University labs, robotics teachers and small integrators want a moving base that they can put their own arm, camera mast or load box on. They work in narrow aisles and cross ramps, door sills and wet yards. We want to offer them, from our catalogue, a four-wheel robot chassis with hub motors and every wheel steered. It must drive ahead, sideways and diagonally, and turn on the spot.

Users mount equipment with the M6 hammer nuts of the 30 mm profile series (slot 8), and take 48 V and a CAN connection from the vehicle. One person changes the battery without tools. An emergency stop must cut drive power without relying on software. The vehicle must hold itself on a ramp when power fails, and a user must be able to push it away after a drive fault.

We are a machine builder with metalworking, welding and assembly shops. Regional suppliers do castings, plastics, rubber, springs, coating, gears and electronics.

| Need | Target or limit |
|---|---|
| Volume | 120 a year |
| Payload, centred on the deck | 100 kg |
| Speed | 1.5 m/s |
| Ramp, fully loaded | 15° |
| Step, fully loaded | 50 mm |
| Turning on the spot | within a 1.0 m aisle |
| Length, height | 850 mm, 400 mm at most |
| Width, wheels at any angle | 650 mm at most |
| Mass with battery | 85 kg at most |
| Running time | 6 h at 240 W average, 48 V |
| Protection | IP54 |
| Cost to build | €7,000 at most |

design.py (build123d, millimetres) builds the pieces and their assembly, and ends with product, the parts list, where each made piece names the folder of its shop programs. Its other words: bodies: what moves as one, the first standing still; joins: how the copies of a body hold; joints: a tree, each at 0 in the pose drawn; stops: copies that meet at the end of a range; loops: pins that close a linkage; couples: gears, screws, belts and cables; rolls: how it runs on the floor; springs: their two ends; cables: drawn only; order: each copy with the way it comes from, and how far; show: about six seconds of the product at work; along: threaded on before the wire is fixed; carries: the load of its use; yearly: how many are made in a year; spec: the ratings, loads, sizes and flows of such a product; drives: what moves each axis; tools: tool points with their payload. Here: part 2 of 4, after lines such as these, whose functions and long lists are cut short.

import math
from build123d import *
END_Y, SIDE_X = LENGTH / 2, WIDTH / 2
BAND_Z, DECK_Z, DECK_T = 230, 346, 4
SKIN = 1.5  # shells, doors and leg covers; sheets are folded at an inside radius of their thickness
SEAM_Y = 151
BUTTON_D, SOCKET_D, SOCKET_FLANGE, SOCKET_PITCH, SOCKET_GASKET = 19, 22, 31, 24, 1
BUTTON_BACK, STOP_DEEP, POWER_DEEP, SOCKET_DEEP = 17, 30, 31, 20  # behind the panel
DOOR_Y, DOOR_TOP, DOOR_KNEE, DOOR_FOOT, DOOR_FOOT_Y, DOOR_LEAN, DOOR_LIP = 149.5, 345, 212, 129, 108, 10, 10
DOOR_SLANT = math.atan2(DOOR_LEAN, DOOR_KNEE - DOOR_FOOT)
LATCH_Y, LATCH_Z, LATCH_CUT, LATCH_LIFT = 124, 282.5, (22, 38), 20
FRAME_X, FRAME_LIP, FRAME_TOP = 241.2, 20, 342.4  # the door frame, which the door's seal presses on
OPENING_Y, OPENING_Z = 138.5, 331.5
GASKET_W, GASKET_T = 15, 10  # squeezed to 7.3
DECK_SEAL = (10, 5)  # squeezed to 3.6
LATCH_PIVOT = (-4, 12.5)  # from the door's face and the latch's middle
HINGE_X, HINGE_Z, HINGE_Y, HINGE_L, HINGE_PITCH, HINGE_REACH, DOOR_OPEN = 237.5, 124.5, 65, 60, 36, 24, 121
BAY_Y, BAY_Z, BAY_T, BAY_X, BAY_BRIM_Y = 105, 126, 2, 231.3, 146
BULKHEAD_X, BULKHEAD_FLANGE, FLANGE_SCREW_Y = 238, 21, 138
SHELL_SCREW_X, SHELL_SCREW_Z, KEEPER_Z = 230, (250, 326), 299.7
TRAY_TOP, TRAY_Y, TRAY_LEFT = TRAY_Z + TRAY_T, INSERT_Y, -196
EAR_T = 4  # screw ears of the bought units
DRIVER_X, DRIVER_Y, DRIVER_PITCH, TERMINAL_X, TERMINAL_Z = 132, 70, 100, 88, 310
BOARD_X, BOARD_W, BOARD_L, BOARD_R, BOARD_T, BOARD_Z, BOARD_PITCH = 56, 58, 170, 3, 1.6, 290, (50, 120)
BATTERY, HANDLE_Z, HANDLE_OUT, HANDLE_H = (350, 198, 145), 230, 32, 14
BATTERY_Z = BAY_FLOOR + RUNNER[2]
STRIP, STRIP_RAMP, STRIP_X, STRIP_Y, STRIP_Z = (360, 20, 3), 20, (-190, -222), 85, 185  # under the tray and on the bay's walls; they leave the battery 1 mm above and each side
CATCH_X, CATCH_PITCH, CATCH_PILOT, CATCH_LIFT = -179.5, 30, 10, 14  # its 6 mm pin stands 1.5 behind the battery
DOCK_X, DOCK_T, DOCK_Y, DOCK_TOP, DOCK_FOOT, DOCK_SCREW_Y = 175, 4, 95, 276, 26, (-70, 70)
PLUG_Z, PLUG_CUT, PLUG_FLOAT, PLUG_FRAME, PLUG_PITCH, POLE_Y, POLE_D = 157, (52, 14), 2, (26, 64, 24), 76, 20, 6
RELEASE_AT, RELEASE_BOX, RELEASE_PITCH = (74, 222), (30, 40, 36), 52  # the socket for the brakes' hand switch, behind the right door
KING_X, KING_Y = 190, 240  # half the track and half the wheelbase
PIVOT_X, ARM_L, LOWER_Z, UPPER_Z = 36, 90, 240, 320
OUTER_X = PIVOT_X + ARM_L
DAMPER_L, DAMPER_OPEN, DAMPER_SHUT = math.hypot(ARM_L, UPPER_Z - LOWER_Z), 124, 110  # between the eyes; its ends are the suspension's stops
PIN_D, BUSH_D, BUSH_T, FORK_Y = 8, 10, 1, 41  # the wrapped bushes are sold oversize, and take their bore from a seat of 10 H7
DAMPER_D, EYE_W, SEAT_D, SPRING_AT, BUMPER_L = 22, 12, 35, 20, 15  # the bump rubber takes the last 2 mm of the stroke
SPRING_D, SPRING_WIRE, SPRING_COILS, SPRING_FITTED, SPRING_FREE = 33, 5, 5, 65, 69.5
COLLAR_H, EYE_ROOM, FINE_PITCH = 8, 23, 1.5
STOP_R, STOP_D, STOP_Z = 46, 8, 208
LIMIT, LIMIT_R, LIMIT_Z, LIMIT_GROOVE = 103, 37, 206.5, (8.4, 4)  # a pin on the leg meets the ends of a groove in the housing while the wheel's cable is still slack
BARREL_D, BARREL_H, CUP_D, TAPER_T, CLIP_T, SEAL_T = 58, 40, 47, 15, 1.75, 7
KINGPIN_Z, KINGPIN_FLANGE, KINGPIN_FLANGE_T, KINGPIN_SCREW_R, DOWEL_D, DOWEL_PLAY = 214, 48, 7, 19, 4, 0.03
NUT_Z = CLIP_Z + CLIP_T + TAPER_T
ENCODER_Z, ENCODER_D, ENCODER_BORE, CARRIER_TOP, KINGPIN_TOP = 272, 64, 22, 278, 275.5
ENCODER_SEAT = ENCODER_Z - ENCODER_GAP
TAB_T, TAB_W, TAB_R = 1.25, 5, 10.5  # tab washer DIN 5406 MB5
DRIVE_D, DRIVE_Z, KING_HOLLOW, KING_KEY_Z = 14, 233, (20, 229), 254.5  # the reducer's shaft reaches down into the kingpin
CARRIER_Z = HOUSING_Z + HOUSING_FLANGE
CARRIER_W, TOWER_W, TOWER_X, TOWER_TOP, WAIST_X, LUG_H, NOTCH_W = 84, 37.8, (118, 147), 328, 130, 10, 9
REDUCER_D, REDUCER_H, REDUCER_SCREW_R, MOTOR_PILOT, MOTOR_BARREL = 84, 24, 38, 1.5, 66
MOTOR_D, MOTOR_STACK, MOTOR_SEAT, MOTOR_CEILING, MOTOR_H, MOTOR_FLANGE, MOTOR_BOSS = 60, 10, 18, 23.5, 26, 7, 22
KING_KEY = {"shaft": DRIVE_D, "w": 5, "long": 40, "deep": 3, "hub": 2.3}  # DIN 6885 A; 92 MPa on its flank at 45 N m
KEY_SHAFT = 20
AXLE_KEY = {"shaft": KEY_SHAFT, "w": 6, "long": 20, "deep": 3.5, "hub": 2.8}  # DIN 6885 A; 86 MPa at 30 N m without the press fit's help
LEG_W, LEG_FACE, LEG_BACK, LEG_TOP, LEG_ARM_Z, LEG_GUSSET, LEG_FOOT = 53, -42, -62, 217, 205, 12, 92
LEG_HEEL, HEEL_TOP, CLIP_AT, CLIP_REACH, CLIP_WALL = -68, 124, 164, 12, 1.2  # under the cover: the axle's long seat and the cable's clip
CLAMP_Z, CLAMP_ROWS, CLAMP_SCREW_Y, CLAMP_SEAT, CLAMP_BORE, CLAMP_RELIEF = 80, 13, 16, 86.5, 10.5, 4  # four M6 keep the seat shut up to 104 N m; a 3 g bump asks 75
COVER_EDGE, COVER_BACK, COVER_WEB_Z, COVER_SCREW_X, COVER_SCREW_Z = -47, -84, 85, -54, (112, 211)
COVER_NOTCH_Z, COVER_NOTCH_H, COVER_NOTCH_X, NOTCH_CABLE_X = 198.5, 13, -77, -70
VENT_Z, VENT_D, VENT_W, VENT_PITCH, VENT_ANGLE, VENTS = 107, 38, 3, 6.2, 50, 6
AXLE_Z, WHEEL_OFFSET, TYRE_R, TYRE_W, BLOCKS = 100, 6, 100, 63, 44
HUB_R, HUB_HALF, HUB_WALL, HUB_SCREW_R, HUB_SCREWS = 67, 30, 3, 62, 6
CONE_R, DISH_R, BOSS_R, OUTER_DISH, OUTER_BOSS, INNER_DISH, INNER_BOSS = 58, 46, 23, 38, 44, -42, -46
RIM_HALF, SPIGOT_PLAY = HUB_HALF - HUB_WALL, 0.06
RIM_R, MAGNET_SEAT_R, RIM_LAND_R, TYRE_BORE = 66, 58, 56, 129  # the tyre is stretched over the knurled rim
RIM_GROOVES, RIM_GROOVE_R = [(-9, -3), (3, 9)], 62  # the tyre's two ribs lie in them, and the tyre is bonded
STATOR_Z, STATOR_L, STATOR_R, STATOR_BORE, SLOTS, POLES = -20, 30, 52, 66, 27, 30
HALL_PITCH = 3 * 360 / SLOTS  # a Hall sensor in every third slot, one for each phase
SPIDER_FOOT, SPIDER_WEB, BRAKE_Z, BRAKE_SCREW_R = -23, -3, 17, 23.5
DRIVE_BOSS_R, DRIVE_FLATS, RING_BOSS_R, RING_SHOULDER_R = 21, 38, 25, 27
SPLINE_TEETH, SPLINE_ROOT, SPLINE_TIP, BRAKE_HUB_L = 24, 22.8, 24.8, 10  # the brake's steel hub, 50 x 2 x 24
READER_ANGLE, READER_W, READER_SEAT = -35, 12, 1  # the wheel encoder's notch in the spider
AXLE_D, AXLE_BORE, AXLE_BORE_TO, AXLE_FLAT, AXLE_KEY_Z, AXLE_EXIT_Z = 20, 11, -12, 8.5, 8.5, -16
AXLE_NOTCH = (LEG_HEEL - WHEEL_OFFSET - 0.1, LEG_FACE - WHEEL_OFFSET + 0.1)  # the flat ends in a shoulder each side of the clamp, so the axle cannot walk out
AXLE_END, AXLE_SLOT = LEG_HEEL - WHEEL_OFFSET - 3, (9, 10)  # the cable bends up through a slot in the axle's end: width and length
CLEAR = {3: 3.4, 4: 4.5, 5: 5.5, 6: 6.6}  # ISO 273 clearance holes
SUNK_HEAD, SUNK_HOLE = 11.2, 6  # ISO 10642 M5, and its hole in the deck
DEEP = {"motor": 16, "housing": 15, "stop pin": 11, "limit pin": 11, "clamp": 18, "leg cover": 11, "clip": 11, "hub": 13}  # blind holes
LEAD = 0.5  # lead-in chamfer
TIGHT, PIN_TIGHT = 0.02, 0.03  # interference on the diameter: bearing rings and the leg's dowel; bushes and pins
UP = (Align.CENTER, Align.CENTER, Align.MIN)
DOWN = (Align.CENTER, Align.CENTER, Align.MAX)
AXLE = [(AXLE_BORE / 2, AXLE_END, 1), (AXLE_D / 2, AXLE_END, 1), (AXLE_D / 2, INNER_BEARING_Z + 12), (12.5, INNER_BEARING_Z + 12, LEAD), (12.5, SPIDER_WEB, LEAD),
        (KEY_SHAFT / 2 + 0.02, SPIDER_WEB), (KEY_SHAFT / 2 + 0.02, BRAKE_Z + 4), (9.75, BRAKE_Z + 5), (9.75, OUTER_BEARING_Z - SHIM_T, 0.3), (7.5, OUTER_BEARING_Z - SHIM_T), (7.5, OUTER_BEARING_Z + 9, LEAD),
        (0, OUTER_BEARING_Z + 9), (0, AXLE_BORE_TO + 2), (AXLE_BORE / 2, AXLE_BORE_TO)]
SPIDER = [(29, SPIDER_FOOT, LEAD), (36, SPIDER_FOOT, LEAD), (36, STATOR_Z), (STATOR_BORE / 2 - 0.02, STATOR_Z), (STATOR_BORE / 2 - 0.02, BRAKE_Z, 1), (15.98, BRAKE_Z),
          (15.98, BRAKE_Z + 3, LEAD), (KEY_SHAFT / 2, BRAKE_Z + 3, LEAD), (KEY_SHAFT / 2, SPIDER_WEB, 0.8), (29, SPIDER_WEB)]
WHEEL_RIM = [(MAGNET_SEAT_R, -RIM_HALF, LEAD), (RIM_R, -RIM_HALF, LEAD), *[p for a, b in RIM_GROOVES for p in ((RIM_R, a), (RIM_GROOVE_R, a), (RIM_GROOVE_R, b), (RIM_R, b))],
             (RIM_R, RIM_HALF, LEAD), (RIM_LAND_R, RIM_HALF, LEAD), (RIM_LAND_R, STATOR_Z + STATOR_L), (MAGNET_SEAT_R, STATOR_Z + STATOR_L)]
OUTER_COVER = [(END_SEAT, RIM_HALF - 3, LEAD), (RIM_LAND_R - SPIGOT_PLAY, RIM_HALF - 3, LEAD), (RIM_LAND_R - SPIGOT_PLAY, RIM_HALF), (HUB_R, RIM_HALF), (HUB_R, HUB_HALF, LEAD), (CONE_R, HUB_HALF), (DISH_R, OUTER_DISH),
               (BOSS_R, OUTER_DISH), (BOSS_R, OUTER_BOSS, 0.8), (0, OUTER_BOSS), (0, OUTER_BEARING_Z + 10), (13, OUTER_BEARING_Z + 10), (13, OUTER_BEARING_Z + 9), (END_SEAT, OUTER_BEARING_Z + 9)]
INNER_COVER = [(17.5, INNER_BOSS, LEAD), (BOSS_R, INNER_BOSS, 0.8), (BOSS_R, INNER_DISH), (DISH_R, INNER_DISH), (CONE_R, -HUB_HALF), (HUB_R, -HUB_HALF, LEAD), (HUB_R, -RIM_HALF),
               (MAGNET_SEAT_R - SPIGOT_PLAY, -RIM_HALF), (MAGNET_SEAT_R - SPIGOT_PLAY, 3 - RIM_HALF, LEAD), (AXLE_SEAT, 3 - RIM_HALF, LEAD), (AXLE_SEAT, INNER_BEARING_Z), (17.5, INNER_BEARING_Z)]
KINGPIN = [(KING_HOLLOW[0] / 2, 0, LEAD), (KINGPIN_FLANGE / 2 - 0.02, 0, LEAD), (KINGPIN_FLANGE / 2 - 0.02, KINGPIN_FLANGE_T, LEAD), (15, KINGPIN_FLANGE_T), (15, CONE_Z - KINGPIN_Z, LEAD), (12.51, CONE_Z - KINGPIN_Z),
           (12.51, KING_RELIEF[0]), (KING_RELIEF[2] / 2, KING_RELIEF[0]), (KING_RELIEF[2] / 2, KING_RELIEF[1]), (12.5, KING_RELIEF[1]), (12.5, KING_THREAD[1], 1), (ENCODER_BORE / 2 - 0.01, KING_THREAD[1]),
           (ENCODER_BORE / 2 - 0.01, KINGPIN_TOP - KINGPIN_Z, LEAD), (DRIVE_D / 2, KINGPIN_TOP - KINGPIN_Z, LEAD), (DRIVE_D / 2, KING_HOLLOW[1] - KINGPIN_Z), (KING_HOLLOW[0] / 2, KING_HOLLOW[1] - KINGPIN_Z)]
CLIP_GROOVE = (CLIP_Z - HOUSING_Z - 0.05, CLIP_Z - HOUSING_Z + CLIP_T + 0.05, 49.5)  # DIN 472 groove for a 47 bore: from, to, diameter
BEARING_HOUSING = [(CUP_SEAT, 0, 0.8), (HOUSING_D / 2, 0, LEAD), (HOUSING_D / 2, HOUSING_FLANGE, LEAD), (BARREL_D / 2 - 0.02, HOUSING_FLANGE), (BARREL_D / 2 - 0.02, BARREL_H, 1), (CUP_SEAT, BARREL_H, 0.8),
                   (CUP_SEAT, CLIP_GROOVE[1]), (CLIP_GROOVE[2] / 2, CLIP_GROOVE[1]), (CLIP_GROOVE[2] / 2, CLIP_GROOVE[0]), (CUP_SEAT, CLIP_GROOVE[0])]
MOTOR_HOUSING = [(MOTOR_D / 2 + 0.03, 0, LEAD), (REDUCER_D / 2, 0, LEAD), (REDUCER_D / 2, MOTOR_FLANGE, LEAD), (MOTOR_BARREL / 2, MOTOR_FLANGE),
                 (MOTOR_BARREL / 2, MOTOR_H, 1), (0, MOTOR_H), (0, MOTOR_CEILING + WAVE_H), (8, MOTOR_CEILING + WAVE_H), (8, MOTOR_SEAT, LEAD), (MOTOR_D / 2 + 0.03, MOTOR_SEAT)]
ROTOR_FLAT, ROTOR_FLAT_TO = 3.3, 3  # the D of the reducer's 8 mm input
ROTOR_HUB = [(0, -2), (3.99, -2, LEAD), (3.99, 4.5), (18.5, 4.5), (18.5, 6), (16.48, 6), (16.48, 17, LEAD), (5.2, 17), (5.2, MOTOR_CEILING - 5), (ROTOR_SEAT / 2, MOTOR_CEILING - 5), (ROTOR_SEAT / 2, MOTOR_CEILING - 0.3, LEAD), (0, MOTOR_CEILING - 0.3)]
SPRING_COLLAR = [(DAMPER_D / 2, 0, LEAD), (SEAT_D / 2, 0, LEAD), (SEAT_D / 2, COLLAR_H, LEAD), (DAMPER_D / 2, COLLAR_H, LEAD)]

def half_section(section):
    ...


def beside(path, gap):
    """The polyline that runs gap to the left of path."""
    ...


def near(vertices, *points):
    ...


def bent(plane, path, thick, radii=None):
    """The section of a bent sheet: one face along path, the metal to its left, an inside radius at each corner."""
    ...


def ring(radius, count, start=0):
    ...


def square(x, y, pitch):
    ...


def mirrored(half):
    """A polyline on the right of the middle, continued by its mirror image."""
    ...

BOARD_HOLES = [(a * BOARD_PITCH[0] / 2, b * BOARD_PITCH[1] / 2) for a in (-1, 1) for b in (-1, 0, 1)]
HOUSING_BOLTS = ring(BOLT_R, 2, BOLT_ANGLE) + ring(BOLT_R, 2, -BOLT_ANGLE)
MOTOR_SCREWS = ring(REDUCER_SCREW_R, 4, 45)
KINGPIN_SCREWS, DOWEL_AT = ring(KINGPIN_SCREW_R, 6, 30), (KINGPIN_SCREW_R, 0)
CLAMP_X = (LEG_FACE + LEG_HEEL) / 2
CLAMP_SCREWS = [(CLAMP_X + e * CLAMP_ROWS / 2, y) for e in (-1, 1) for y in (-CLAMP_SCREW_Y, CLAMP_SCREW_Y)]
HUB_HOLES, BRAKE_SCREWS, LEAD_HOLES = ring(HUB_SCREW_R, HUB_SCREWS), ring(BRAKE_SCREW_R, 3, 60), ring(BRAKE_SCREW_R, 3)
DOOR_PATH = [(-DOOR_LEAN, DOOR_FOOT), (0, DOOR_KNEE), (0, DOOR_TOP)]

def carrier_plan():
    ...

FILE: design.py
def make_carrier():
    """The kingpin lies on the z axis."""
    inner, outer, waist, pivot = TOWER_X[0] - KING_X, TOWER_X[1] - KING_X, WAIST_X - KING_X, OUTER_X - KING_X
    with BuildPart() as carrier:
        extrude(carrier_plan(), CARRIER_TOP - CARRIER_Z)
        with Locations((inner, 0, CARRIER_TOP)):
            Box(outer - inner, TOWER_W, TOWER_TOP - CARRIER_TOP, align=(Align.MIN, Align.CENTER, Align.MIN))
        chamfer(carrier.faces().sort_by(Axis.Z)[-1].edges(), LEAD)
        with BuildSketch(Plane.XZ):
            with Locations((waist, (LOWER_Z + UPPER_Z) / 2)):
                RectangleRounded(40, UPPER_Z - LOWER_Z - 2 * LUG_H, 8.5, align=(Align.MAX, Align.CENTER))
        extrude(amount=TOWER_W / 2, both=True, mode=Mode.SUBTRACT)
        with Locations(*[Location((pivot, s * TOWER_W / 2, z), (-90 * s, 0, 0)) for z in (LOWER_Z, UPPER_Z) for s in (1, -1)]):
            CounterSinkHole(PIN_D / 2, PIN_D / 2 + LEAD, TOWER_W - 1, 90)
        with BuildSketch(Plane.XY.offset(CARRIER_Z)):  # the damper's eye
            with Locations((pivot + 12, 0)):
                RectangleRounded(40, EYE_W + 0.4, 4.5, align=(Align.MAX, Align.CENTER))
        extrude(amount=EYE_ROOM, mode=Mode.SUBTRACT)
        revolve(half_section([(0, CARRIER_Z), (BARREL_D / 2 + LEAD, CARRIER_Z), (BARREL_D / 2, CARRIER_Z + LEAD), (BARREL_D / 2, ENCODER_SEAT), (ENCODER_D / 2, ENCODER_SEAT),
                              (ENCODER_D / 2, CARRIER_TOP - LEAD), (ENCODER_D / 2 + LEAD, CARRIER_TOP), (0, CARRIER_TOP)]), Axis.Z, mode=Mode.SUBTRACT)
        with Locations((0, 0, ENCODER_SEAT)):  # the encoder's cable, to either side
            Box(NOTCH_W, CARRIER_W, CARRIER_TOP - ENCODER_SEAT, align=UP, mode=Mode.SUBTRACT)
        with Locations(*[(x, y, CARRIER_TOP) for x, y in MOTOR_SCREWS]):
            Hole(4 / 2, DEEP["motor"])
        with Locations(Plane.YX.offset(-CARRIER_Z)):
            with Locations(*[(y, x) for x, y in HOUSING_BOLTS]):
                Hole(5 / 2, DEEP["housing"])
            with Locations((0, STOP_R)):
                Hole((STOP_D + 0.1) / 2, DEEP["stop pin"])
    return carrier.part


def limit_groove():
    with BuildSketch() as sketch:
        with BuildLine(mode=Mode.PRIVATE) as way:
            CenterArc((0, 0), LIMIT_R, 180 - LIMIT, 2 * LIMIT)
        SlotArc(way.edge(), LIMIT_GROOVE[0])
    return sketch.sketch


def make_bearing_housing():
    with BuildPart() as housing:
        revolve(half_section(BEARING_HOUSING), Axis.Z)
        extrude(limit_groove(), LIMIT_GROOVE[1], dir=(0, 0, 1), mode=Mode.SUBTRACT)
        with Locations(*HOUSING_BOLTS):
            Hole(CLEAR[5] / 2)
        with Locations((STOP_R, 0)):
            Hole((STOP_D - PIN_TIGHT) / 2)
    return housing.part


def keyway(key, z):
    with BuildSketch(Plane.YZ.offset(key["shaft"] / 2 - key["deep"])) as sketch:
        with Locations((0, z)):
            SlotOverall(key["long"], key["w"], rotation=90)
    return sketch.sketch


def tab_slot():
    """For the tab washer's tongue; it runs out at the kingpin's top."""
    long = 2 * (KINGPIN_TOP - NUT_Z + TAB_W / 2 + 0.5)
    with BuildSketch(Plane.YZ.offset(0.2 - TAB_R)) as sketch:
        with Locations((0, KINGPIN_TOP - KINGPIN_Z)):
            SlotOverall(long, TAB_W + 0.2, rotation=90)
    return sketch.sketch


def make_kingpin():
    with BuildPart() as kingpin:
        revolve(half_section(KINGPIN), Axis.Z)
        with Locations((0, 0, KING_HOLLOW[1] - KINGPIN_Z)):
            Box(DRIVE_D / 2 + KING_KEY["hub"], KING_KEY["w"], KINGPIN_TOP - KING_HOLLOW[1], align=(Align.MIN, Align.CENTER, Align.MIN), mode=Mode.SUBTRACT)
        extrude(tab_slot(), -TAB_W, mode=Mode.SUBTRACT)
        with Locations(*KINGPIN_SCREWS):
            Hole(5 / 2)
        with Locations(DOWEL_AT):
            Hole((DOWEL_D - TIGHT) / 2)
    return kingpin.part


MOTOR_ROOM_R, MOTOR_NOTCH = MOTOR_D / 2 - 0.8, 8


def make_motor_housing():
    with BuildPart() as housing:
        revolve(half_section(MOTOR_HOUSING), Axis.Z)
        with BuildSketch(Plane.XY.offset(MOTOR_SEAT)):  # room for the end windings
            Circle(MOTOR_ROOM_R)
            Circle(MOTOR_BOSS / 2, mode=Mode.SUBTRACT)
        extrude(amount=MOTOR_CEILING - MOTOR_SEAT, mode=Mode.SUBTRACT)
        with Locations((0, REDUCER_D / 2, MOTOR_NOTCH)):  # the motor's cable
            Box(NOTCH_W, REDUCER_D - MOTOR_D + 4, MOTOR_NOTCH, align=DOWN, mode=Mode.SUBTRACT)
        with Locations(*MOTOR_SCREWS):
            Hole(CLEAR[4] / 2)
    return housing.part


def make_rotor_hub():
    with BuildPart() as hub:
        revolve(half_section(ROTOR_HUB), Axis.Z)
        with Locations((ROTOR_FLAT, 0, ROTOR_FLAT_TO)):
            Box(2, 8, 10, align=(Align.MIN, Align.CENTER, Align.MAX), mode=Mode.SUBTRACT)
    return hub.part


COLLAR_HOLE, COLLAR_HOLE_DEEP = 3, 3.5  # four in the rim, for a hook spanner


def make_spring_collar():
    """One sets the spring, a second locks the first."""
    with BuildPart() as collar:
        revolve(half_section(SPRING_COLLAR), Axis.Z)
        with PolarLocations(SEAT_D / 2, 4):
            with Locations(Location((0, 0, COLLAR_H / 2), (0, 90, 0))):
                Hole(COLLAR_HOLE / 2, COLLAR_HOLE_DEEP)
                with Locations((0, 0, -COLLAR_HOLE_DEEP)):
                    Cone(0, COLLAR_HOLE / 2, 0.3 * COLLAR_HOLE, align=DOWN, mode=Mode.SUBTRACT)
    return collar.part


def make_spring():
    with BuildPart() as spring:
        Cylinder(SPRING_D / 2, SPRING_FITTED, align=UP)
        Hole(SPRING_D / 2 - SPRING_WIRE)
    return spring.part


# ---------------------------------------------------------------- leg; the kingpin lies on the z axis
def leg_side():
    gusset = [(LEG_FACE, LEG_ARM_Z - LEG_GUSSET), (LEG_FACE + LEG_GUSSET, LEG_ARM_Z)]
    heel = [(LEG_BACK, HEEL_TOP + LEG_BACK - LEG_HEEL), (LEG_HEEL, HEEL_TOP), (LEG_HEEL, LEG_FOOT)]
    with BuildSketch(Plane.XZ) as side:
        Polygon((LEG_FACE, LEG_FOOT), *gusset, (LEG_W / 2, LEG_ARM_Z), (LEG_W / 2, LEG_TOP), (LEG_BACK, LEG_TOP), *heel, align=None)
        fillet(near(side.vertices(), *gusset, heel[0]), 8.5)
    return side.sketch


def make_leg():
    with BuildPart() as leg:
        extrude(leg_side(), LEG_W / 2, both=True)
        with BuildSketch():
            Circle(LEG_W / 2)
            Rectangle(-LEG_HEEL, LEG_W, align=(Align.MAX, Align.CENTER))
        extrude(amount=LEG_TOP, mode=Mode.INTERSECT)
        with BuildSketch(Plane.YZ.offset(LEG_HEEL)):  # the axle's seat
            with Locations((0, AXLE_Z - AXLE_D / 2)):
                SlotCenterToCenter(AXLE_D, AXLE_D + 0.04, rotation=90)
        extrude(amount=LEG_FACE - LEG_HEEL, mode=Mode.SUBTRACT)
        revolve(half_section([(0, KINGPIN_Z), (KINGPIN_FLANGE / 2, KINGPIN_Z), (KINGPIN_FLANGE / 2, LEG_TOP - LEAD), (KINGPIN_FLANGE / 2 + LEAD, LEG_TOP), (0, LEG_TOP)]), Axis.Z, mode=Mode.SUBTRACT)
        with Locations((*DOWEL_AT, LEG_TOP)):
            Hole((DOWEL_D + DOWEL_PLAY) / 2, LEG_TOP - LEG_ARM_Z)
        with Locations(*[Location((x, y, LEG_ARM_Z), (180, 0, 0)) for x, y in KINGPIN_SCREWS]):
            CounterSinkHole(CLEAR[5] / 2, SUNK_HEAD / 2, LEG_TOP - LEG_ARM_Z, 90)
        with Locations(*[Location((x, y, LEG_FOOT), (180, 0, 0)) for x, y in CLAMP_SCREWS]):
            CounterBoreHole(6 / 2, CLEAR[6] / 2, CLAMP_RELIEF, DEEP["clamp"])
        with Locations((-LIMIT_R, 0, LEG_TOP)):
            CounterSinkHole((STOP_D - PIN_TIGHT) / 2, STOP_D / 2 + LEAD, DEEP["limit pin"], 90)
        with Locations(Location((LEG_BACK, CLIP_REACH, CLIP_AT), (0, -90, 0))):
            Cylinder(4 / 2, DEEP["clip"], align=DOWN, mode=Mode.SUBTRACT)
        with Locations(*[Location((COVER_SCREW_X, s * LEG_W / 2, z), (-90 * s, 0, 0)) for s in (1, -1) for z in COVER_SCREW_Z]):
            Hole(4 / 2, DEEP["leg cover"])
    return leg.part


def make_axle_clamp():
    """Lies in the axle's notch, and stays 0.5 short of the leg."""
    high = AXLE_Z - AXLE_FLAT - CLAMP_Z
    with BuildPart() as clamp:
        with BuildSketch():
            RectangleRounded(LEG_FACE - LEG_HEEL, LEG_W - 0.4, 1.5)
        extrude(amount=high)
        with Locations(*[Location((x - CLAMP_X, y, 0), (180, 0, 0)) for x, y in CLAMP_SCREWS]):
            CounterBoreHole(CLEAR[6] / 2, CLAMP_BORE / 2, CLAMP_SEAT - CLAMP_Z, high)
    return clamp.part


def make_leg_cover():
    half = LEG_W / 2 + SKIN
    with BuildPart() as cover:
        extrude(bent(Plane.XY.offset(CLAMP_Z), [(COVER_EDGE, half), (COVER_BACK, half), (COVER_BACK, -half), (COVER_EDGE, -half)], SKIN), LEG_TOP - CLAMP_Z, dir=(0, 0, 1))
        with BuildSketch(Plane.XZ):
            Polygon((COVER_BACK, CLAMP_Z), (COVER_BACK + 9, CLAMP_Z), (COVER_BACK + 4, COVER_WEB_Z), (COVER_BACK, COVER_WEB_Z), align=None)
            with Locations((COVER_NOTCH_X, COVER_NOTCH_Z)):
                RectangleRounded(40, COVER_NOTCH_H, 4, align=(Align.MIN, Align.CENTER))
            with Locations(*[(COVER_SCREW_X, z) for z in COVER_SCREW_Z]):
                Circle(CLEAR[4] / 2)
        extrude(amount=half, both=True, mode=Mode.SUBTRACT)
        with BuildSketch(Plane.YZ.offset(COVER_BACK)):
            with Locations(Location((0, VENT_Z), -VENT_ANGLE)):
                for k in range(VENTS):
                    offset = (k - (VENTS - 1) / 2) * VENT_PITCH
                    with Locations((0, offset)):
                        SlotOverall(2 * math.sqrt((VENT_D / 2) ** 2 - offset ** 2), VENT_W)
        extrude(amount=SKIN, mode=Mode.SUBTRACT)
    return cover.part


# ---------------------------------------------------------------- hub motor; +x points to the floor
AXLE_EXIT = (14, 8)


def cable_slot():
    with BuildSketch(Plane.YZ) as sketch:
        with Locations((0, AXLE_END)):
            SlotOverall(2 * AXLE_SLOT[1], AXLE_SLOT[0], rotation=90)
    return sketch.sketch


def make_axle():
    with BuildPart() as axle:
        revolve(half_section(AXLE), Axis.Z)
        extrude(keyway(AXLE_KEY, AXLE_KEY_Z), AXLE_KEY["w"], mode=Mode.SUBTRACT)
        with BuildSketch(Plane.YZ):  # the leads leave the bore here
            with Locations((0, AXLE_EXIT_Z)):
                SlotOverall(*AXLE_EXIT, rotation=90)
        extrude(amount=AXLE_D, mode=Mode.SUBTRACT)
        with Locations((AXLE_FLAT, 0, AXLE_NOTCH[0])):
            Box(AXLE_D, AXLE_D, AXLE_NOTCH[1] - AXLE_NOTCH[0], align=(Align.MIN, Align.CENTER, Align.MIN), mode=Mode.SUBTRACT)
        extrude(cable_slot(), -AXLE_D, mode=Mode.SUBTRACT)
    return axle.part


SPIDER_NOTCH, LEAD_HOLE = 14, 8


def make_spider():
    """Carries the stator and the brake."""
    with BuildPart() as spider:
        revolve(half_section(SPIDER), Axis.Z)
        with Locations((0, 0, SPIDER_WEB)):
            Box(KEY_SHAFT / 2 + AXLE_KEY["hub"], AXLE_KEY["w"], BRAKE_Z + 3 - SPIDER_WEB, align=(Align.MIN, Align.CENTER, Align.MIN), mode=Mode.SUBTRACT)
        with Locations((STATOR_BORE / 2, 0, STATOR_Z)):
            Box(12, SPIDER_NOTCH, STATOR_Z - SPIDER_FOOT, align=DOWN, mode=Mode.SUBTRACT)
        with Locations(Rot(0, 0, READER_ANGLE) * Pos(STATOR_BORE / 2, 0, SPIDER_FOOT)):
            Box(12, READER_W, READER_SEAT, align=UP, mode=Mode.SUBTRACT)
        with Locations(*BRAKE_SCREWS):
            Hole(CLEAR[4] / 2)
        with Locations(*LEAD_HOLES):
            Hole(LEAD_HOLE / 2)
    return spider.part


def make_wheel_rim():
    with BuildPart() as rim:
        revolve(half_section(WHEEL_RIM), Axis.Z)
        with Locations(*[Location((x, y, s * RIM_HALF), (90 - 90 * s, 0, 0)) for s in (1, -1) for x, y in HUB_HOLES]):
            Hole(4 / 2, DEEP["hub"])
    return rim.part


COVER_STEP, COVER_ROOM_R = HUB_HALF - 1, DISH_R - 1  # the hollow of both hub covers


def drive_boss(play=0):
    with BuildSketch() as sketch:
        Circle(DRIVE_BOSS_R + play)
        Rectangle(DRIVE_FLATS + 2 * play, 3 * DRIVE_BOSS_R, mode=Mode.INTERSECT)
    return sketch.sketch


def make_outer_cover():
    """Its inner boss carries the brake's steel hub, on two flats."""
    with BuildPart() as cover:
        revolve(half_section(OUTER_COVER), Axis.Z)
        for radius, floor in [(RIM_LAND_R - HUB_WALL, COVER_STEP), (COVER_ROOM_R, OUTER_DISH - HUB_WALL)]:
            with BuildSketch():
                Circle(radius)
                add(drive_boss(), mode=Mode.SUBTRACT)
            extrude(amount=floor, mode=Mode.SUBTRACT)
        with Locations(*HUB_HOLES):
            Hole(CLEAR[4] / 2)
    return cover.part

def make_inner_cover():
    """The encoder's ring sits against the shoulder of its inner boss."""
    with BuildPart() as cover:
        revolve(half_section(INNER_COVER), Axis.Z)
        for radius, boss, floor in [(MAGNET_SEAT_R - HUB_WALL, RING_BOSS_R, -COVER_STEP), (COVER_ROOM_R, RING_SHOULDER_R, INNER_DISH + HUB_WALL)]:
            with BuildSketch():
                Circle(radius)
                Circle(boss, mode=Mode.SUBTRACT)
            extrude(amount=floor, mode=Mode.SUBTRACT)
        with Locations(*HUB_HOLES):
            Hole(CLEAR[4] / 2)
    return cover.part


def make_control_board():
    """Vehicle control unit."""
    with BuildPart() as board:
        with BuildSketch():
            RectangleRounded(BOARD_W, BOARD_L, BOARD_R)
            with Locations(*BOARD_HOLES):
                Circle(3.2 / 2, mode=Mode.SUBTRACT)
        extrude(amount=BOARD_T)
    return board.part


# ---------------------------------------------------------------- bought: the wheel's parts
def make_tyre():
    half, tread = TYRE_W / 2, 2.5
    crown = [(TYRE_R - 11, half - 2), (TYRE_R - 5.5, half - 6.5), (TYRE_R - 2.2, half - 14)]
    with BuildPart() as tyre:
        with BuildSketch(Plane.XZ):
            with BuildLine():
                Polyline((TYRE_BORE / 2, 0), (TYRE_BORE / 2, RIM_HALF), (HUB_R + 0.3, RIM_HALF), (HUB_R + 0.3, HUB_HALF - 0.5), (HUB_R + 3.5, HUB_HALF + 0.3), (HUB_R + 4, HUB_HALF - 0.2))
                ThreePointArc((HUB_R + 4, HUB_HALF - 0.2), (TYRE_R - 20, half), (TYRE_R - 13, half - 1.2))
                Polyline((TYRE_R - 13, half - 1.2), (TYRE_R - 12.5, half - 0.6), crown[0])
                ThreePointArc(*crown)
                mirror(about=Plane.XZ)
                ThreePointArc(crown[2], (TYRE_R, 0), (crown[2][0], -crown[2][1]))
            make_face()
            for z, deep in ((0, tread), (10.5, tread + 0.8), (-10.5, tread + 0.8)):  # three grooves round the tread
                with Locations((TYRE_R - deep, z)):
                    Rectangle(2 * tread, 1.4, align=(Align.MIN, Align.CENTER), mode=Mode.SUBTRACT)
            for low, high in RIM_GROOVES:  # ribs in the bore
                with Locations((TYRE_BORE / 2, low)):
                    Rectangle(RIM_R - RIM_GROOVE_R, high - low, align=(Align.MAX, Align.MIN))
        revolve(axis=Axis.Z)
        floor = [(TYRE_R - 11.5, half + 1), (TYRE_R - 10.5, half - 4), (TYRE_R - 6, half - 10), (TYRE_R - 3.6, half - 16.5)]
        sipes = [[(r, s * z) for r, z in floor + [(TYRE_R, floor[3][1]), (TYRE_R, half + 1)]] for s in (1, -1)]
        cross = [(TYRE_R + 1, half + 1), *floor, (TYRE_R - 2, 0), *[(r, -z) for r, z in floor[::-1]], (TYRE_R + 1, -half - 1)]
        nicks = [[(TYRE_R - 2.2, z - 2.6), (TYRE_R + 1, z - 2.6), (TYRE_R + 1, z + 2.6), (TYRE_R - 2.2, z + 2.6)] for z in (-10.5, 0, 10.5)]
        grooves = []
        for outlines, start in (([cross], 0), (sipes + nicks, 180 / BLOCKS)):
            with BuildPart(mode=Mode.PRIVATE) as groove:
                with BuildSketch(Plane.XZ):
                    for outline in outlines:
                        Polygon(*outline, align=None)
                extrude(amount=0.9, both=True)
            grooves += [Rot(0, 0, start + k * 360 / BLOCKS) * solid for k in range(BLOCKS) for solid in groove.solids()]
        add(grooves, mode=Mode.SUBTRACT)
    return tyre.part


def tube(bore, outside, z0, z1):
    with BuildPart() as part:
        revolve(half_section([(bore / 2, z0), (outside / 2, z0), (outside / 2, z1), (bore / 2, z1)]), Axis.Z)
    return part.part


def turned(section):
    with BuildPart() as part:
        revolve(half_section(section), Axis.Z)
    return part.part


TOOTH_W, COIL = 4.4, 1.9


def make_stator_stack():
    with BuildPart() as stack:
        with BuildSketch(Plane.XY.offset(STATOR_Z)):
            Circle(STATOR_R)
            Circle(STATOR_R - 1.5, mode=Mode.SUBTRACT)
            with PolarLocations(STATOR_R, SLOTS, 180 / SLOTS):
                Rectangle(5, 2.2, mode=Mode.SUBTRACT)
            with PolarLocations(STATOR_R - 8, SLOTS):
                Rectangle(14.5, TOOTH_W)
            Circle(STATOR_BORE / 2 + 4.5)
            Circle(STATOR_BORE / 2, mode=Mode.SUBTRACT)
        extrude(amount=STATOR_L)
    return stack.part


def make_stator_coils():
    with BuildPart() as coil:
        with BuildSketch(Plane.YZ.offset(STATOR_R - 13)):
            with Locations((0, STATOR_Z + STATOR_L / 2)):
                SlotOverall(STATOR_L + 11, TOOTH_W + 2 * COIL, rotation=90)
                Rectangle(TOOTH_W, STATOR_L, mode=Mode.SUBTRACT)
        extrude(amount=11)
    with BuildPart() as coils:
        with PolarLocations(0, SLOTS):
            add(coil.part)
    return coils.part


def make_hall_board():
    """Three Hall sensors on their board, tied to the coils' ends."""
    with BuildPart() as board:
        revolve(half_section([(STATOR_R - 12, STATOR_Z - 7), (STATOR_R - 1, STATOR_Z - 7), (STATOR_R - 1, STATOR_Z - 5.5), (STATOR_R - 12, STATOR_Z - 5.5)]), Axis.Z, 3 * HALL_PITCH)
        with Locations((0, 0, STATOR_Z - 6)):
            with PolarLocations(STATOR_R - 1.2, 3, HALL_PITCH / 2, 3 * HALL_PITCH):
                Box(1.2, 2, 9, align=UP)
    return board.part


def make_magnet_ring():
    with BuildPart() as rotor:
        with BuildSketch(Plane.XY.offset(STATOR_Z)):
            Circle(MAGNET_SEAT_R - 0.03)
            Circle(STATOR_R + 0.5, mode=Mode.SUBTRACT)
            with PolarLocations(STATOR_R, POLES):
                Rectangle(6, 1, mode=Mode.SUBTRACT)
        extrude(amount=STATOR_L)
    return rotor.part


def make_brake_body():
    with BuildPart() as brake:
        revolve(half_section([(16, 0, LEAD), (51, 0, 1), (51, 10, 1), (43.5, 10), (43.5, 16, 1), (26, 16), (26, 14), (38.2, 14), (38.2, 10.5), (25.5, 10.5), (25.5, 6), (16, 6)]), Axis.Z)
        with Locations(*BRAKE_SCREWS):
            Cylinder(4 / 2, 6, align=UP, mode=Mode.SUBTRACT)
    return brake.part


def spline(play=0):
    with BuildSketch() as sketch:
        Circle(SPLINE_ROOT + play)
        with PolarLocations(0, SPLINE_TEETH):
            Polygon(*[(r + play, s * (half + play)) for r, half, s in ((SPLINE_ROOT - 1, 2.7, -1), (SPLINE_TIP, 1, -1), (SPLINE_TIP, 1, 1), (SPLINE_ROOT - 1, 2.7, 1))], align=None)
    return sketch.sketch


def make_brake_disc():
    """The brake's body centres it within 0.2."""
    with BuildPart() as disc:
        with BuildSketch(Plane.XY.offset(10.7)):
            Circle(38)
            add(spline(0.05), mode=Mode.SUBTRACT)
        extrude(amount=3.1)
    return disc.part


def make_brake_hub():
    """Its back lies on z = 0, against the cover; its tapered nose finds the disc."""
    with BuildPart() as hub:
        with BuildSketch():
            add(spline())
            add(drive_boss(-TIGHT / 2), mode=Mode.SUBTRACT)
        extrude(amount=-BRAKE_HUB_L)
        revolve(half_section([(0, 0), (SPLINE_TIP + 0.5, 0), (SPLINE_TIP + 0.5, -BRAKE_HUB_L, 3), (0, -BRAKE_HUB_L)]), Axis.Z, mode=Mode.INTERSECT)
        chamfer(hub.faces().sort_by(Axis.Z)[-1].inner_wires()[0].edges(), LEAD)
    return hub.part


def make_wheel_reader():
    """Lies in the spider's notch, with its lip against the spider's rim."""
    floor = SPIDER_FOOT + READER_SEAT
    with BuildPart() as reader:
        with BuildSketch(Plane.XZ):
            Polygon((25.5, floor - 3), (37.5, floor - 3), (37.5, floor + 1.5), (36, floor + 1.5), (36, floor), (25.5, floor), align=None)
        extrude(amount=READER_W / 2 - 0.05, both=True)
    return reader.part


def make_ball_ring(bore, outside, wide, outer):
    split = bore + 0.32 * (outside - bore)
    return turned([(split / 2 + 0.1, 0.3), (outside / 2 - 0.15 * (outside - bore), 0.3), (outside / 2 - 0.15 * (outside - bore), 0), (outside / 2, 0, 0.3), (outside / 2, wide, 0.3),
                   (outside / 2 - 0.15 * (outside - bore), wide), (outside / 2 - 0.15 * (outside - bore), wide - 0.3), (split / 2 + 0.1, wide - 0.3)]) if outer else tube(bore, split, 0, wide)


def make_shaft_seal(bore, outside):
    """DIN 3760 A; its back lies on z = 0."""
    return turned([(bore / 2 + 0.8, 0), (outside / 2, 0), (outside / 2, SEAL_T, LEAD), (outside / 2 - 1.8, SEAL_T), (outside / 2 - 1.8, 1.8), (bore / 2 + 2.2, 1.8), (bore / 2 + 2.2, 6), (bore / 2 + 0.8, 6), (bore / 2, 5), (bore / 2, 4.6), (bore / 2 + 0.8, 2.5)])


def make_key(size):
    with BuildPart() as key:
        extrude(keyway(size, 0), size["w"])
    return key.part


# ---------------------------------------------------------------- bought: steering and suspension
TAPER_BORE, TAPER_CUP_W, TAPER_ROLLERS, TAPER_LEAN, TAPER_HALF, TAPER_APEX, TAPER_S = 25, 11.5, 19, 14, 2, -65.2, 74.4  # 32005


def make_taper_cup():
    slope = math.tan(math.radians(TAPER_LEAN + TAPER_HALF))
    return turned([(0.06 - TAPER_APEX * slope, 0), (CUP_D / 2, 0, LEAD), (CUP_D / 2, TAPER_CUP_W), (0.06 + (TAPER_CUP_W - TAPER_APEX) * slope, TAPER_CUP_W)])


def make_taper_cone():
    half, slope, long = math.tan(math.radians(TAPER_HALF)), math.tan(math.radians(TAPER_LEAN - TAPER_HALF)), 10
    low, high = ((z - TAPER_APEX) * slope + 0.1 for z in (1.3, 12.6))
    with BuildPart() as cone:
        with Locations(*[Rot(0, 0, 360 * k / TAPER_ROLLERS) * Pos(0, 0, TAPER_APEX) * Rot(0, TAPER_LEAN, 0) * Pos(0, 0, TAPER_S) for k in range(TAPER_ROLLERS)]):
            Cone((TAPER_S - long / 2) * half, (TAPER_S + long / 2) * half, long)
        revolve(half_section([(TAPER_BORE / 2, 0), (low + 0.6, 0), (low + 0.6, 1.3), (low, 1.3), (high, 12.6), (high + 1.8, 12.6), (high + 1.8, TAPER_T), (TAPER_BORE / 2, TAPER_T, 0.6)]), Axis.Z)
    return cone.part


def make_circlip():
    with BuildPart() as clip:
        Cylinder(CLIP_GROOVE[2] / 2, CLIP_T, align=UP)
        Hole(CLIP_GROOVE[2] / 2 - 4.4)
        Box(CUP_D, 12, CLIP_T, align=(Align.MIN, Align.CENTER, Align.MIN), mode=Mode.SUBTRACT)
    return clip.part


def make_shaft_nut():
    with BuildPart() as nut:
        revolve(half_section([(12.5, 0), (16, 0), (19, 1.7), (19, 7, LEAD), (12.5, 7)]), Axis.Z)
        with PolarLocations(19, 4):
            Box(4, 5, 7, align=UP, mode=Mode.SUBTRACT)
    return nut.part


def make_tab_washer():
    """When the bearings are set, one tab is bent up into a slot of the nut; it is drawn flat"""
    with BuildPart() as washer:
        with BuildSketch():
            Circle(16)
            with PolarLocations(18, 13):
                Rectangle(5.6, 4.5)
            Circle(TAPER_BORE / 2 + 0.05, mode=Mode.SUBTRACT)
            with Locations((-TAB_R, 0)):
                Rectangle(4, TAB_W, align=(Align.MAX, Align.CENTER))
        extrude(amount=TAB_T)
    return washer.part


def make_encoder_stator():
    high = CARRIER_TOP - 2 - ENCODER_Z
    with BuildPart() as stator:
        Cylinder(ENCODER_D / 2 - 0.05, high, align=UP)
        Box(NOTCH_W - 0.2, CARRIER_W / 2, high, align=(Align.CENTER, Align.MIN, Align.MIN))
        Hole(20.4)
    return stator.part


# Both stages have an 18 tooth sun, three planets of 39 and the ring's 96, module 0.7; they are 9 and 4 wide and lie between z = 1 and 21.
# The output shaft and the input's socket stand outside that room. At 50 N m the last sun's teeth bear 215 MPa.
def make_reducer_housing():
    with BuildPart() as housing:
        revolve(half_section([(9, -2), (ENCODER_D / 2 - 0.02, -2, LEAD), (ENCODER_D / 2 - 0.02, 0), (REDUCER_D / 2, 0, LEAD), (REDUCER_D / 2, REDUCER_H, LEAD), (MOTOR_D / 2, REDUCER_H),
                              (MOTOR_D / 2, REDUCER_H + MOTOR_PILOT, LEAD), (14, REDUCER_H + MOTOR_PILOT), (14, REDUCER_H + 3, LEAD), (8, REDUCER_H + 3), (8, 21), (12, 21), (12, 17), (33, 17), (33, 1), (9, 1)]), Axis.Z)
        with Locations(*MOTOR_SCREWS):
            Hole(CLEAR[4] / 2)
    return housing.part


def make_reducer_output():
    end, shaft = DRIVE_Z - CARRIER_TOP, DRIVE_D / 2 - 0.005
    with BuildPart() as output:
        revolve(half_section([(0, end), (shaft, end, LEAD), (shaft, -2), (8.95, -2), (8.95, 1.05), (32.95, 1.05), (32.95, 16.95), (0, 16.95)]), Axis.Z)
        extrude(keyway(KING_KEY, KING_KEY_Z - CARRIER_TOP), KING_KEY["w"], mode=Mode.SUBTRACT)
    return output.part


def make_reducer_input():
    with BuildPart() as sun:
        revolve(half_section([(0, 17.05), (11.95, 17.05), (11.95, 20.95), (7.95, 20.95), (7.95, REDUCER_H + 4.5), (0, REDUCER_H + 4.5)]), Axis.Z)
        with BuildSketch(Plane.XY.offset(REDUCER_H - 2.5)):
            Circle(4)
            with Locations((ROTOR_FLAT + 0.02, 0)):
                Rectangle(2, 8, align=(Align.MIN, Align.CENTER), mode=Mode.SUBTRACT)
        extrude(amount=7, mode=Mode.SUBTRACT)
        with Locations((0, 0, REDUCER_H + 2.8)):
            Cylinder(4, 2, align=UP, mode=Mode.SUBTRACT)
    return sun.part


def make_motor_stack():
    with BuildPart() as stack:
        Cylinder(MOTOR_D / 2, MOTOR_STACK, align=UP)
        Hole(43 / 2)
        with PolarLocations(43 / 2, 18):
            Box(2.4, 1.2, MOTOR_STACK, align=UP, mode=Mode.SUBTRACT)
    return stack.part


def make_motor_windings():
    with BuildPart() as windings:
        for z, way in ((0, -1), (MOTOR_STACK, 1)):
            revolve(half_section([(22.8, z), (28.2, z), (28.2, z + way * 4.5, 1.3), (22.8, z + way * 4.5, 1.3)]), Axis.Z)
            with Locations((0, 0, z + way * 4.5)):
                with PolarLocations(25.5, 18):
                    Box(8, 0.9, 6.5, mode=Mode.SUBTRACT)
    return windings.part


def make_motor_rotor():
    with BuildPart() as rotor:
        with BuildSketch(Plane.XY.offset(-2)):
            Circle(20.9)
            Circle(33 / 2, mode=Mode.SUBTRACT)
            with PolarLocations(20.9, 20):
                Rectangle(4.8, 0.5, mode=Mode.SUBTRACT)
        extrude(amount=MOTOR_STACK + 4)
    return rotor.part


def make_motor_hall_board():
    with BuildPart() as board:
        revolve(half_section([(21.9, -5.7), (27.5, -5.7), (27.5, -4.5), (21.9, -4.5)]), Axis.Z, 180)
        with Locations((0, 0, -5)):
            with PolarLocations(22.15, 3, 78, 36):
                Box(1, 2.8, 4.8, align=UP)
    return board.part


def damper_length(lift):
    return math.hypot(math.sqrt(ARM_L ** 2 - lift ** 2), UPPER_Z - LOWER_Z - lift)


STROKE = (DAMPER_L - DAMPER_OPEN, DAMPER_L - DAMPER_SHUT)
PISTON = (64, 70)


def make_damper_body():
    """Along z from the lower eye; the piston's room ends the travel both ways."""
    low, high = PISTON[0] + STROKE[0], PISTON[1] + STROKE[1]
    with BuildPart() as body:
        revolve(half_section([(4.05, 46), (DAMPER_D / 2, 46, 1), (DAMPER_D / 2, DAMPER_L - 16, 2), (5, DAMPER_L - 16), (5, DAMPER_L - 5), (0, DAMPER_L - 5), (0, high), (8.05, high), (8.05, low), (4.05, low)]), Axis.Z)
        with Locations(Location((0, 0, DAMPER_L), (90, 0, 0))):
            Cylinder(8, EYE_W)
            Hole(PIN_D / 2 + 0.02)
    return body.part


def make_damper_rod():
    with BuildPart() as rod:
        revolve(half_section([(0, 5), (5, 5), (5, SPRING_AT - 3), (SEAT_D / 2, SPRING_AT - 3, 1), (SEAT_D / 2, SPRING_AT), (11.2, SPRING_AT), (11.2, SPRING_AT + 3, LEAD), (4, SPRING_AT + 3),
                              (4, PISTON[0]), (8, PISTON[0]), (8, PISTON[1]), (0, PISTON[1])]), Axis.Z)
        with Locations(Rot(90, 0, 0)):
            Cylinder(8, EYE_W)
            Hole(PIN_D / 2 + 0.02)
    return rod.part


def make_bush():
    back = (BUSH_D + PIN_TIGHT) / 2
    return turned([(PIN_D / 2 + 0.01, -6.5), (back, -6.5, 0.4), (back, 0), (7.5, 0), (7.5, BUSH_T, 0.4), (PIN_D / 2 + 0.01, BUSH_T, 0.4)])


# ---------------------------------------------------------------- bought: door fittings
def make_hinge_fixed():
    """The pin lies on the y axis."""
    with BuildPart() as leaf:
        Box(HINGE_REACH + 7, HINGE_L, SKIN, align=(Align.MAX, Align.CENTER, Align.MIN))
        Cylinder(3, HINGE_L, rotation=(90, 0, 0))
        Cylinder(3.3, HINGE_L - 16, rotation=(90, 0, 0), mode=Mode.SUBTRACT)
        Cylinder(1.5, HINGE_L, rotation=(90, 0, 0))
        with Locations((-HINGE_REACH, -HINGE_PITCH / 2), (-HINGE_REACH, HINGE_PITCH / 2)):
            Hole(CLEAR[4] / 2)
    return leaf.part


def make_hinge_moving():
    face = lambda z: SIDE_X - HINGE_X - (DOOR_KNEE - HINGE_Z - z) * math.tan(DOOR_SLANT) - SKIN / math.cos(DOOR_SLANT)
    with BuildPart() as leaf:
        with BuildSketch(Plane.XZ):
            Circle(3)
            Polygon((face(0) - SKIN, 0), (face(0), 0), (face(26), 26), (face(26) - SKIN, 26), align=None)
            Circle(1.55, mode=Mode.SUBTRACT)
        extrude(amount=HINGE_L / 2 - 8.2, both=True)
    return leaf.part


LATCH_DRUM = 10.2  # this sector of the lever shuts the housing's slot to 0.1 all round


def latch_drum(radius):
    with BuildSketch(Plane.XZ) as sketch:
        with Locations(LATCH_PIVOT):
            Circle(radius)
            Polygon((0, 1), (-12, 1), (-12, -12), (-6, -12), (0, -2), align=None, mode=Mode.INTERSECT)
    return sketch.sketch


def make_latch_housing():
    """x points out of the door."""
    with BuildPart() as housing:
        with BuildSketch(Plane.YZ):
            RectangleRounded(26, 42, 2)
        extrude(amount=1.5)
        chamfer(housing.faces().sort_by(Axis.X)[-1].edges(), 0.7)
        Box(12, LATCH_CUT[0] - 0.2, LATCH_CUT[1] - 0.2, align=(Align.MAX, Align.CENTER, Align.CENTER))
        with Locations(Location((-17, 0, -6), (0, 90, 0))):
            Cylinder(4, 5, align=UP)
            Cylinder(4 / 2, 6, align=UP, mode=Mode.SUBTRACT)
        with Locations((-10, 0, 0)):
            Box(12, 18.6, 34, align=(Align.MIN, Align.CENTER, Align.CENTER), mode=Mode.SUBTRACT)
        extrude(latch_drum(LATCH_DRUM + 0.1), 3.1, both=True, mode=Mode.SUBTRACT)
        with Locations((LATCH_PIVOT[0], 0, LATCH_PIVOT[1])):
            Cylinder(1.55, LATCH_CUT[0], rotation=(90, 0, 0), mode=Mode.SUBTRACT)
    return housing.part


def make_latch_lever():
    """Lifting the paddle drops the hook off its keeper; the hook's ramp rides under the keeper as the door shuts.
    The hook's face is square to its radius, so the seal's push cannot turn it."""
    x, z = LATCH_PIVOT
    catch = SHELL_SCREW_X - SIDE_X - 3.1
    with BuildPart() as lever:
        with BuildSketch(Plane.XZ):
            Polygon((-1, -8), (1, -8), (1, 15), (x, 15), (x, z - 2.5), (-1, z - 2.5), align=None)
        extrude(amount=9.1, both=True)
        with BuildSketch(Plane.XZ):
            Polygon((x, z - 3), (x, z + 1), (catch - 1.4, z + 1), (catch + 0.3, z + 6.4), (catch - 0.7, z + 6.4), (catch - 12, z - 2.5), (catch - 12, z - 3), align=None)
        extrude(amount=3, both=True)
        extrude(latch_drum(LATCH_DRUM), 3, both=True)
        with Locations((x, 0, z)):
            Cylinder(1.5, LATCH_CUT[0] - 0.6, rotation=(90, 0, 0))
    return lever.part


def make_latch_bracket():
    with BuildPart() as bracket:
        extrude(bent(Plane.XY.offset(-12), [(-SKIN, 13.2), (-18.5, 13.2), (-18.5, -13.2), (-SKIN, -13.2)], 1.5, [0.5, 0.5]), 12, dir=(0, 0, 1))
        with Locations(Location((-18, 0, -6), (0, 90, 0))):
            Cylinder(CLEAR[4] / 2, 4, mode=Mode.SUBTRACT)
    return bracket.part


def make_door_seal():
    """One closed frame on the door's inner face, against the battery bay and the door frame; it runs on over the hinges, and is trimmed at their knuckles and beside the latches."""
    wall, brim, w = BAY_Y - BAY_T / 2 - GASKET_W / 2, BAND_Z - BAY_T / 2 + GASKET_W / 2, GASKET_W
    edge, top = DOOR_Y - 2 * SKIN, FRAME_TOP - 2 * SKIN
    foot = (-DOOR_LEAN - GASKET_T * math.tan(DOOR_SLANT), DOOR_FOOT - GASKET_T)
    with BuildPart() as seal:
        extrude(bent(Plane.XZ, beside([foot, *DOOR_PATH[1:]], SKIN), GASKET_T, [SKIN]), DOOR_Y, both=True)
        with BuildSketch(Plane.YZ):
            Polygon(*mirrored([(wall + w / 3, HINGE_Z), (wall + w, HINGE_Z + 1.4 * w), (wall + w, brim - w), (edge, brim - w), (edge, top)]), align=None)
            Polygon(*mirrored([(wall, HINGE_Z + w), (wall, brim), (OPENING_Y, brim), (OPENING_Y, top - w)]), align=None, mode=Mode.SUBTRACT)
        extrude(amount=-DOOR_LEAN - 2 * GASKET_T, mode=Mode.INTERSECT)
        with Locations(*[(HINGE_X - SIDE_X, y, HINGE_Z) for y in (-HINGE_Y, HINGE_Y)]):
            Cylinder(2.5, HINGE_L, rotation=(90, 0, 0), mode=Mode.SUBTRACT)
    return seal.part


def make_deck_seal():
    with BuildPart() as seal:
        Box(DECK_SEAL[0], 2 * (SEAM_Y - BULKHEAD_FLANGE), DECK_SEAL[1], align=UP)
    return seal.part


# ---------------------------------------------------------------- bought: the rear panel; z points out of it
def make_stop_body():
    return turned([(0, -STOP_DEEP), (BUTTON_BACK / 2, -STOP_DEEP, 1), (BUTTON_BACK / 2, -14), (BUTTON_D / 2, -14), (BUTTON_D / 2, 0), (12.5, 0), (12.5, 3, 0.8), (9, 3), (9, 8), (5.05, 8), (5.05, -4), (0, -4)])


def make_stop_head():
    with BuildPart() as head:
        revolve(half_section([(0, 0), (5, 0), (5, 12), (9.2, 12), (9.2, 7), (14.5, 7, 0.8), (14.5, 9), (14, 9.5), (14.5, 10), (14.5, 15), (12.5, 17), (7, 18), (0, 18.2)]), Axis.Z)
    return head.part


def make_power_body():
    return turned([(0, -POWER_DEEP), (BUTTON_BACK / 2, -POWER_DEEP, 1), (BUTTON_BACK / 2, -16), (BUTTON_D / 2, -16), (BUTTON_D / 2, 0), (11, 0), (11, 0.8), (9, 2), (7.55, 2), (7.55, -5.5), (0, -5.5)])


def make_power_cap():
    return turned([(0, -3), (7.5, -3), (7.5, 1.6), (6.4, 1.6), (6.2, 2), (0, 2)])


def socket_flange(size):
    with BuildSketch() as sketch:
        RectangleRounded(size, size, 4)
        with Locations(*square(0, 0, SOCKET_PITCH)):
            Circle(3.2 / 2, mode=Mode.SUBTRACT)
        Circle(SOCKET_D / 2 - 0.1, mode=Mode.SUBTRACT)
    return sketch.sketch


def make_socket_gasket():
    with BuildPart() as gasket:
        extrude(socket_flange(SOCKET_FLANGE + 0.6), SOCKET_GASKET)
    return gasket.part


def socket_shell(keys):
    """The keys in its mouth let only its own plug in."""
    with BuildPart() as socket:
        extrude(Plane.XY.offset(SOCKET_GASKET) * socket_flange(SOCKET_FLANGE), 3 - SOCKET_GASKET)
        revolve(half_section([(0, -SOCKET_DEEP), (SOCKET_D / 2 - 0.1, -SOCKET_DEEP, 1), (SOCKET_D / 2 - 0.1, SOCKET_GASKET), (12.5, SOCKET_GASKET), (12.5, 16, LEAD), (9.5, 16), (9.5, 6), (0, 6)]), Axis.Z)
        with BuildSketch(Plane.XY.offset(3)):  # the plug's release key
            with Locations((0, 14.5)):
                RectangleRounded(13, 7, 2)
        extrude(amount=6.5)
        with Locations(*[Rot(0, 0, angle) * Pos(9.5, 0, 6) for angle in keys]):
            Box(2, 2, 9, align=UP)
    return socket.part


def make_socket():
    """The charger's inlet: plus, minus and pilot. Its pins are dead, behind a blocking diode."""
    with BuildPart() as socket:
        add(socket_shell([90]))
        with Locations(*[(x, y, 6) for x, y in ring(4.5, 3, 90)]):
            Cylinder(1.25, 8, align=UP)
    return socket.part


def make_outlet():
    """For the payload: 48 V and the host's CAN, on female contacts sunk in the insulator."""
    with BuildPart() as outlet:
        add(socket_shell([30, 150, 270]))
        with Locations((0, 0, 6)):
            Cylinder(7.5, 8, align=UP)
        for points, d in ((ring(4, 2), 2.6), ([(0, 4.5), (-2, -4.5), (2, -4.5)], 1.2)):
            with Locations(*[(x, y, 14) for x, y in points]):
                Cylinder(d / 2, 8, align=DOWN, mode=Mode.SUBTRACT)
    return outlet.part


def make_boot(body, cable):
    """Shrunk over the back of a switch or socket, which ends on z = 0, and over its cable"""
    return turned([(cable / 2 + 0.05, -2.5), (body / 2 + 1.5, -2.5, 2), (body / 2 + 1.5, 10, LEAD), (body / 2 + 0.03, 10), (body / 2 + 0.03, 0), (cable / 2 + 0.05, 0)])


def make_socket_cap():
    with BuildPart() as cap:
        revolve(half_section([(12.5, 10), (14.5, 10), (14.5, 16.5), (13.3, 17), (13.3, 21, 1.5), (0, 21.5), (0, 16), (12.5, 16)]), Axis.Z)
        with BuildSketch(Plane.YZ):  # the strap that keeps it on the socket
            with Locations((-19, 9)):
                SlotOverall(17, 11.5)
                SlotOverall(14, 8.5, mode=Mode.SUBTRACT)
            with Locations((-12.6, 0)):
                Rectangle(10, 30, align=(Align.MIN, Align.MIN), mode=Mode.SUBTRACT)
        extrude(amount=3, both=True)
    return cap.part


# ---------------------------------------------------------------- bought: supply and control
def boxed(size, pitch, ear=14):
    """A unit in its case, with a screw ear at each end of y."""
    with BuildPart() as unit:
        with BuildSketch():
            RectangleRounded(size[0], size[1], 2)
        extrude(amount=size[2])
        chamfer(unit.faces().sort_by(Axis.Z)[-1].edges(), 1)
        with BuildSketch():
            RectangleRounded(ear, pitch + 10, 2)
        extrude(amount=EAR_T)
        with Locations((0, -pitch / 2), (0, pitch / 2)):
            Hole(CLEAR[4] / 2)
    return unit.part


def make_driver():
    reach, high = DRIVER_X - TERMINAL_X, TERMINAL_Z - TRAY_TOP
    with BuildPart() as driver:
        add(boxed((72, 88, 30), DRIVER_PITCH, 72))
        with Locations(*[(x, 0, 30) for x in range(-24, 32, 8)]):  # cooling ribs
            Box(5, 88, 6, align=DOWN, mode=Mode.SUBTRACT)
        with Locations((-reach, 0, high)):  # plug strip: supply, CAN, two motors, two encoders, brake
            Box(10, 112, 12, align=(Align.MIN, Align.CENTER, Align.CENTER))
        with Locations(*[(-reach + 4, y, high + 6) for y in range(-50, 51, 10)]):
            Hole(1.8, 2)
    return driver.part


def make_battery():
    long, wide, high = BATTERY
    with BuildPart() as battery:
        Box(long, wide, high, align=UP)
        fillet(battery.edges().filter_by(Axis.X), 6)
        chamfer(battery.faces().filter_by(Axis.X).edges(), 2)
        with BuildSketch(Plane.XY.offset(HANDLE_Z - BATTERY_Z)):  # handle
            with Locations((-long / 2, 0)):
                RectangleRounded(2 * HANDLE_OUT, 120, 12)
                RectangleRounded(2 * HANDLE_OUT - 18, 102, 5, mode=Mode.SUBTRACT)
        extrude(amount=HANDLE_H / 2, both=True)
        with BuildSketch(Plane.YZ.offset(long / 2)):  # socket
            with Locations((0, PLUG_Z - BATTERY_Z)):
                RectangleRounded(*PLUG_CUT, 2)
        extrude(amount=-16, mode=Mode.SUBTRACT)
    return battery.part


def make_wear_strip(long, wide, thick):
    """Its glued face lies on z = 0; the battery meets its ramp first."""
    with BuildPart() as strip:
        with BuildSketch(Plane.XZ):
            Polygon((0, 0), (long, 0), (long, thick), (STRIP_RAMP, thick), (0, 0.2), align=None)
        extrude(amount=wide / 2, both=True)
    return strip.part


PLUG_NOSE, PLUG_CUSHION, PLUG_BACK, MAINS_OUT, MAINS_D = (PLUG_CUT[1] - 0.4, PLUG_CUT[0] - 0.4), 4, 21, 11, 7


def plug_section(more=0):
    with BuildSketch() as sketch:
        RectangleRounded(PLUG_NOSE[0] + 2 * more, PLUG_NOSE[1] + 2 * more, 2 + more)
    return sketch.sketch


def mains_ways(d):
    with BuildSketch(Plane.YZ) as sketch:
        with Locations((-POLE_Y, MAINS_OUT), (POLE_Y, MAINS_OUT)):
            Circle(d / 2)
    return sketch.sketch


def make_plug_frame():
    """Screwed to the dock; the nose floats in it on a soft cushion."""
    with BuildPart() as frame:
        add(boxed(PLUG_FRAME, PLUG_PITCH))
        extrude(plug_section(PLUG_CUSHION), PLUG_BACK, mode=Mode.SUBTRACT)
        extrude(mains_ways(MAINS_D + 2 * PLUG_FLOAT), -PLUG_FRAME[0], mode=Mode.SUBTRACT)
    return frame.part


def make_plug_cushion():
    with BuildPart() as cushion:
        extrude(plug_section(PLUG_CUSHION), PLUG_BACK)
        extrude(plug_section(), PLUG_BACK, mode=Mode.SUBTRACT)
        extrude(mains_ways(MAINS_D + 0.2), -PLUG_FRAME[0], mode=Mode.SUBTRACT)
    return cushion.part


def make_plug_nose():
    with BuildPart() as nose:
        extrude(plug_section(), PLUG_BACK)
        extrude(plug_section(), -DOCK_T - 15)
        chamfer(nose.faces().sort_by(Axis.Z)[0].edges(), 1.9)
        with Locations((0, -POLE_Y, 14), (0, POLE_Y, 14)):
            Cylinder(POLE_D / 2, DOCK_T + 29, align=DOWN, mode=Mode.SUBTRACT)
        extrude(mains_ways(MAINS_D + 0.2), -PLUG_FRAME[0], mode=Mode.SUBTRACT)
    return nose.part


def make_release_socket():
    """Takes the plug of the brakes' hand switch, on female contacts."""
    with BuildPart() as socket:
        add(boxed(RELEASE_BOX, RELEASE_PITCH))
        with Locations((0, 0, RELEASE_BOX[2])):
            Hole(7.5, 8)
        with Locations(*[(x, y, RELEASE_BOX[2] - 8) for x, y in ring(4, 2)]):
            Hole(1.3, 8)
    return socket.part


def make_catch_body():
    """GN 608 index plunger; its flange lies on z = 0."""
    with BuildPart() as body:
        with BuildSketch():
            RectangleRounded(18, CATCH_PITCH + 10, 6)
            with Locations((0, -CATCH_PITCH / 2), (0, CATCH_PITCH / 2)):
                Circle(4.3 / 2, mode=Mode.SUBTRACT)
        extrude(amount=EAR_T)
        revolve(half_section([(0, -2.5), (CATCH_PILOT / 2, -2.5, LEAD), (CATCH_PILOT / 2, 0), (7, 0), (7, 19), (0, 19)]), Axis.Z)
        Hole(3.03)
    return body.part


def make_catch_pin():
    tip = -2.5 - CATCH_LIFT
    return turned([(0, tip), (3, tip, LEAD), (3, 19), (7.5, 19), (7.5, 27), (12.5, 31), (12.5, 37, 2), (0, 37)])
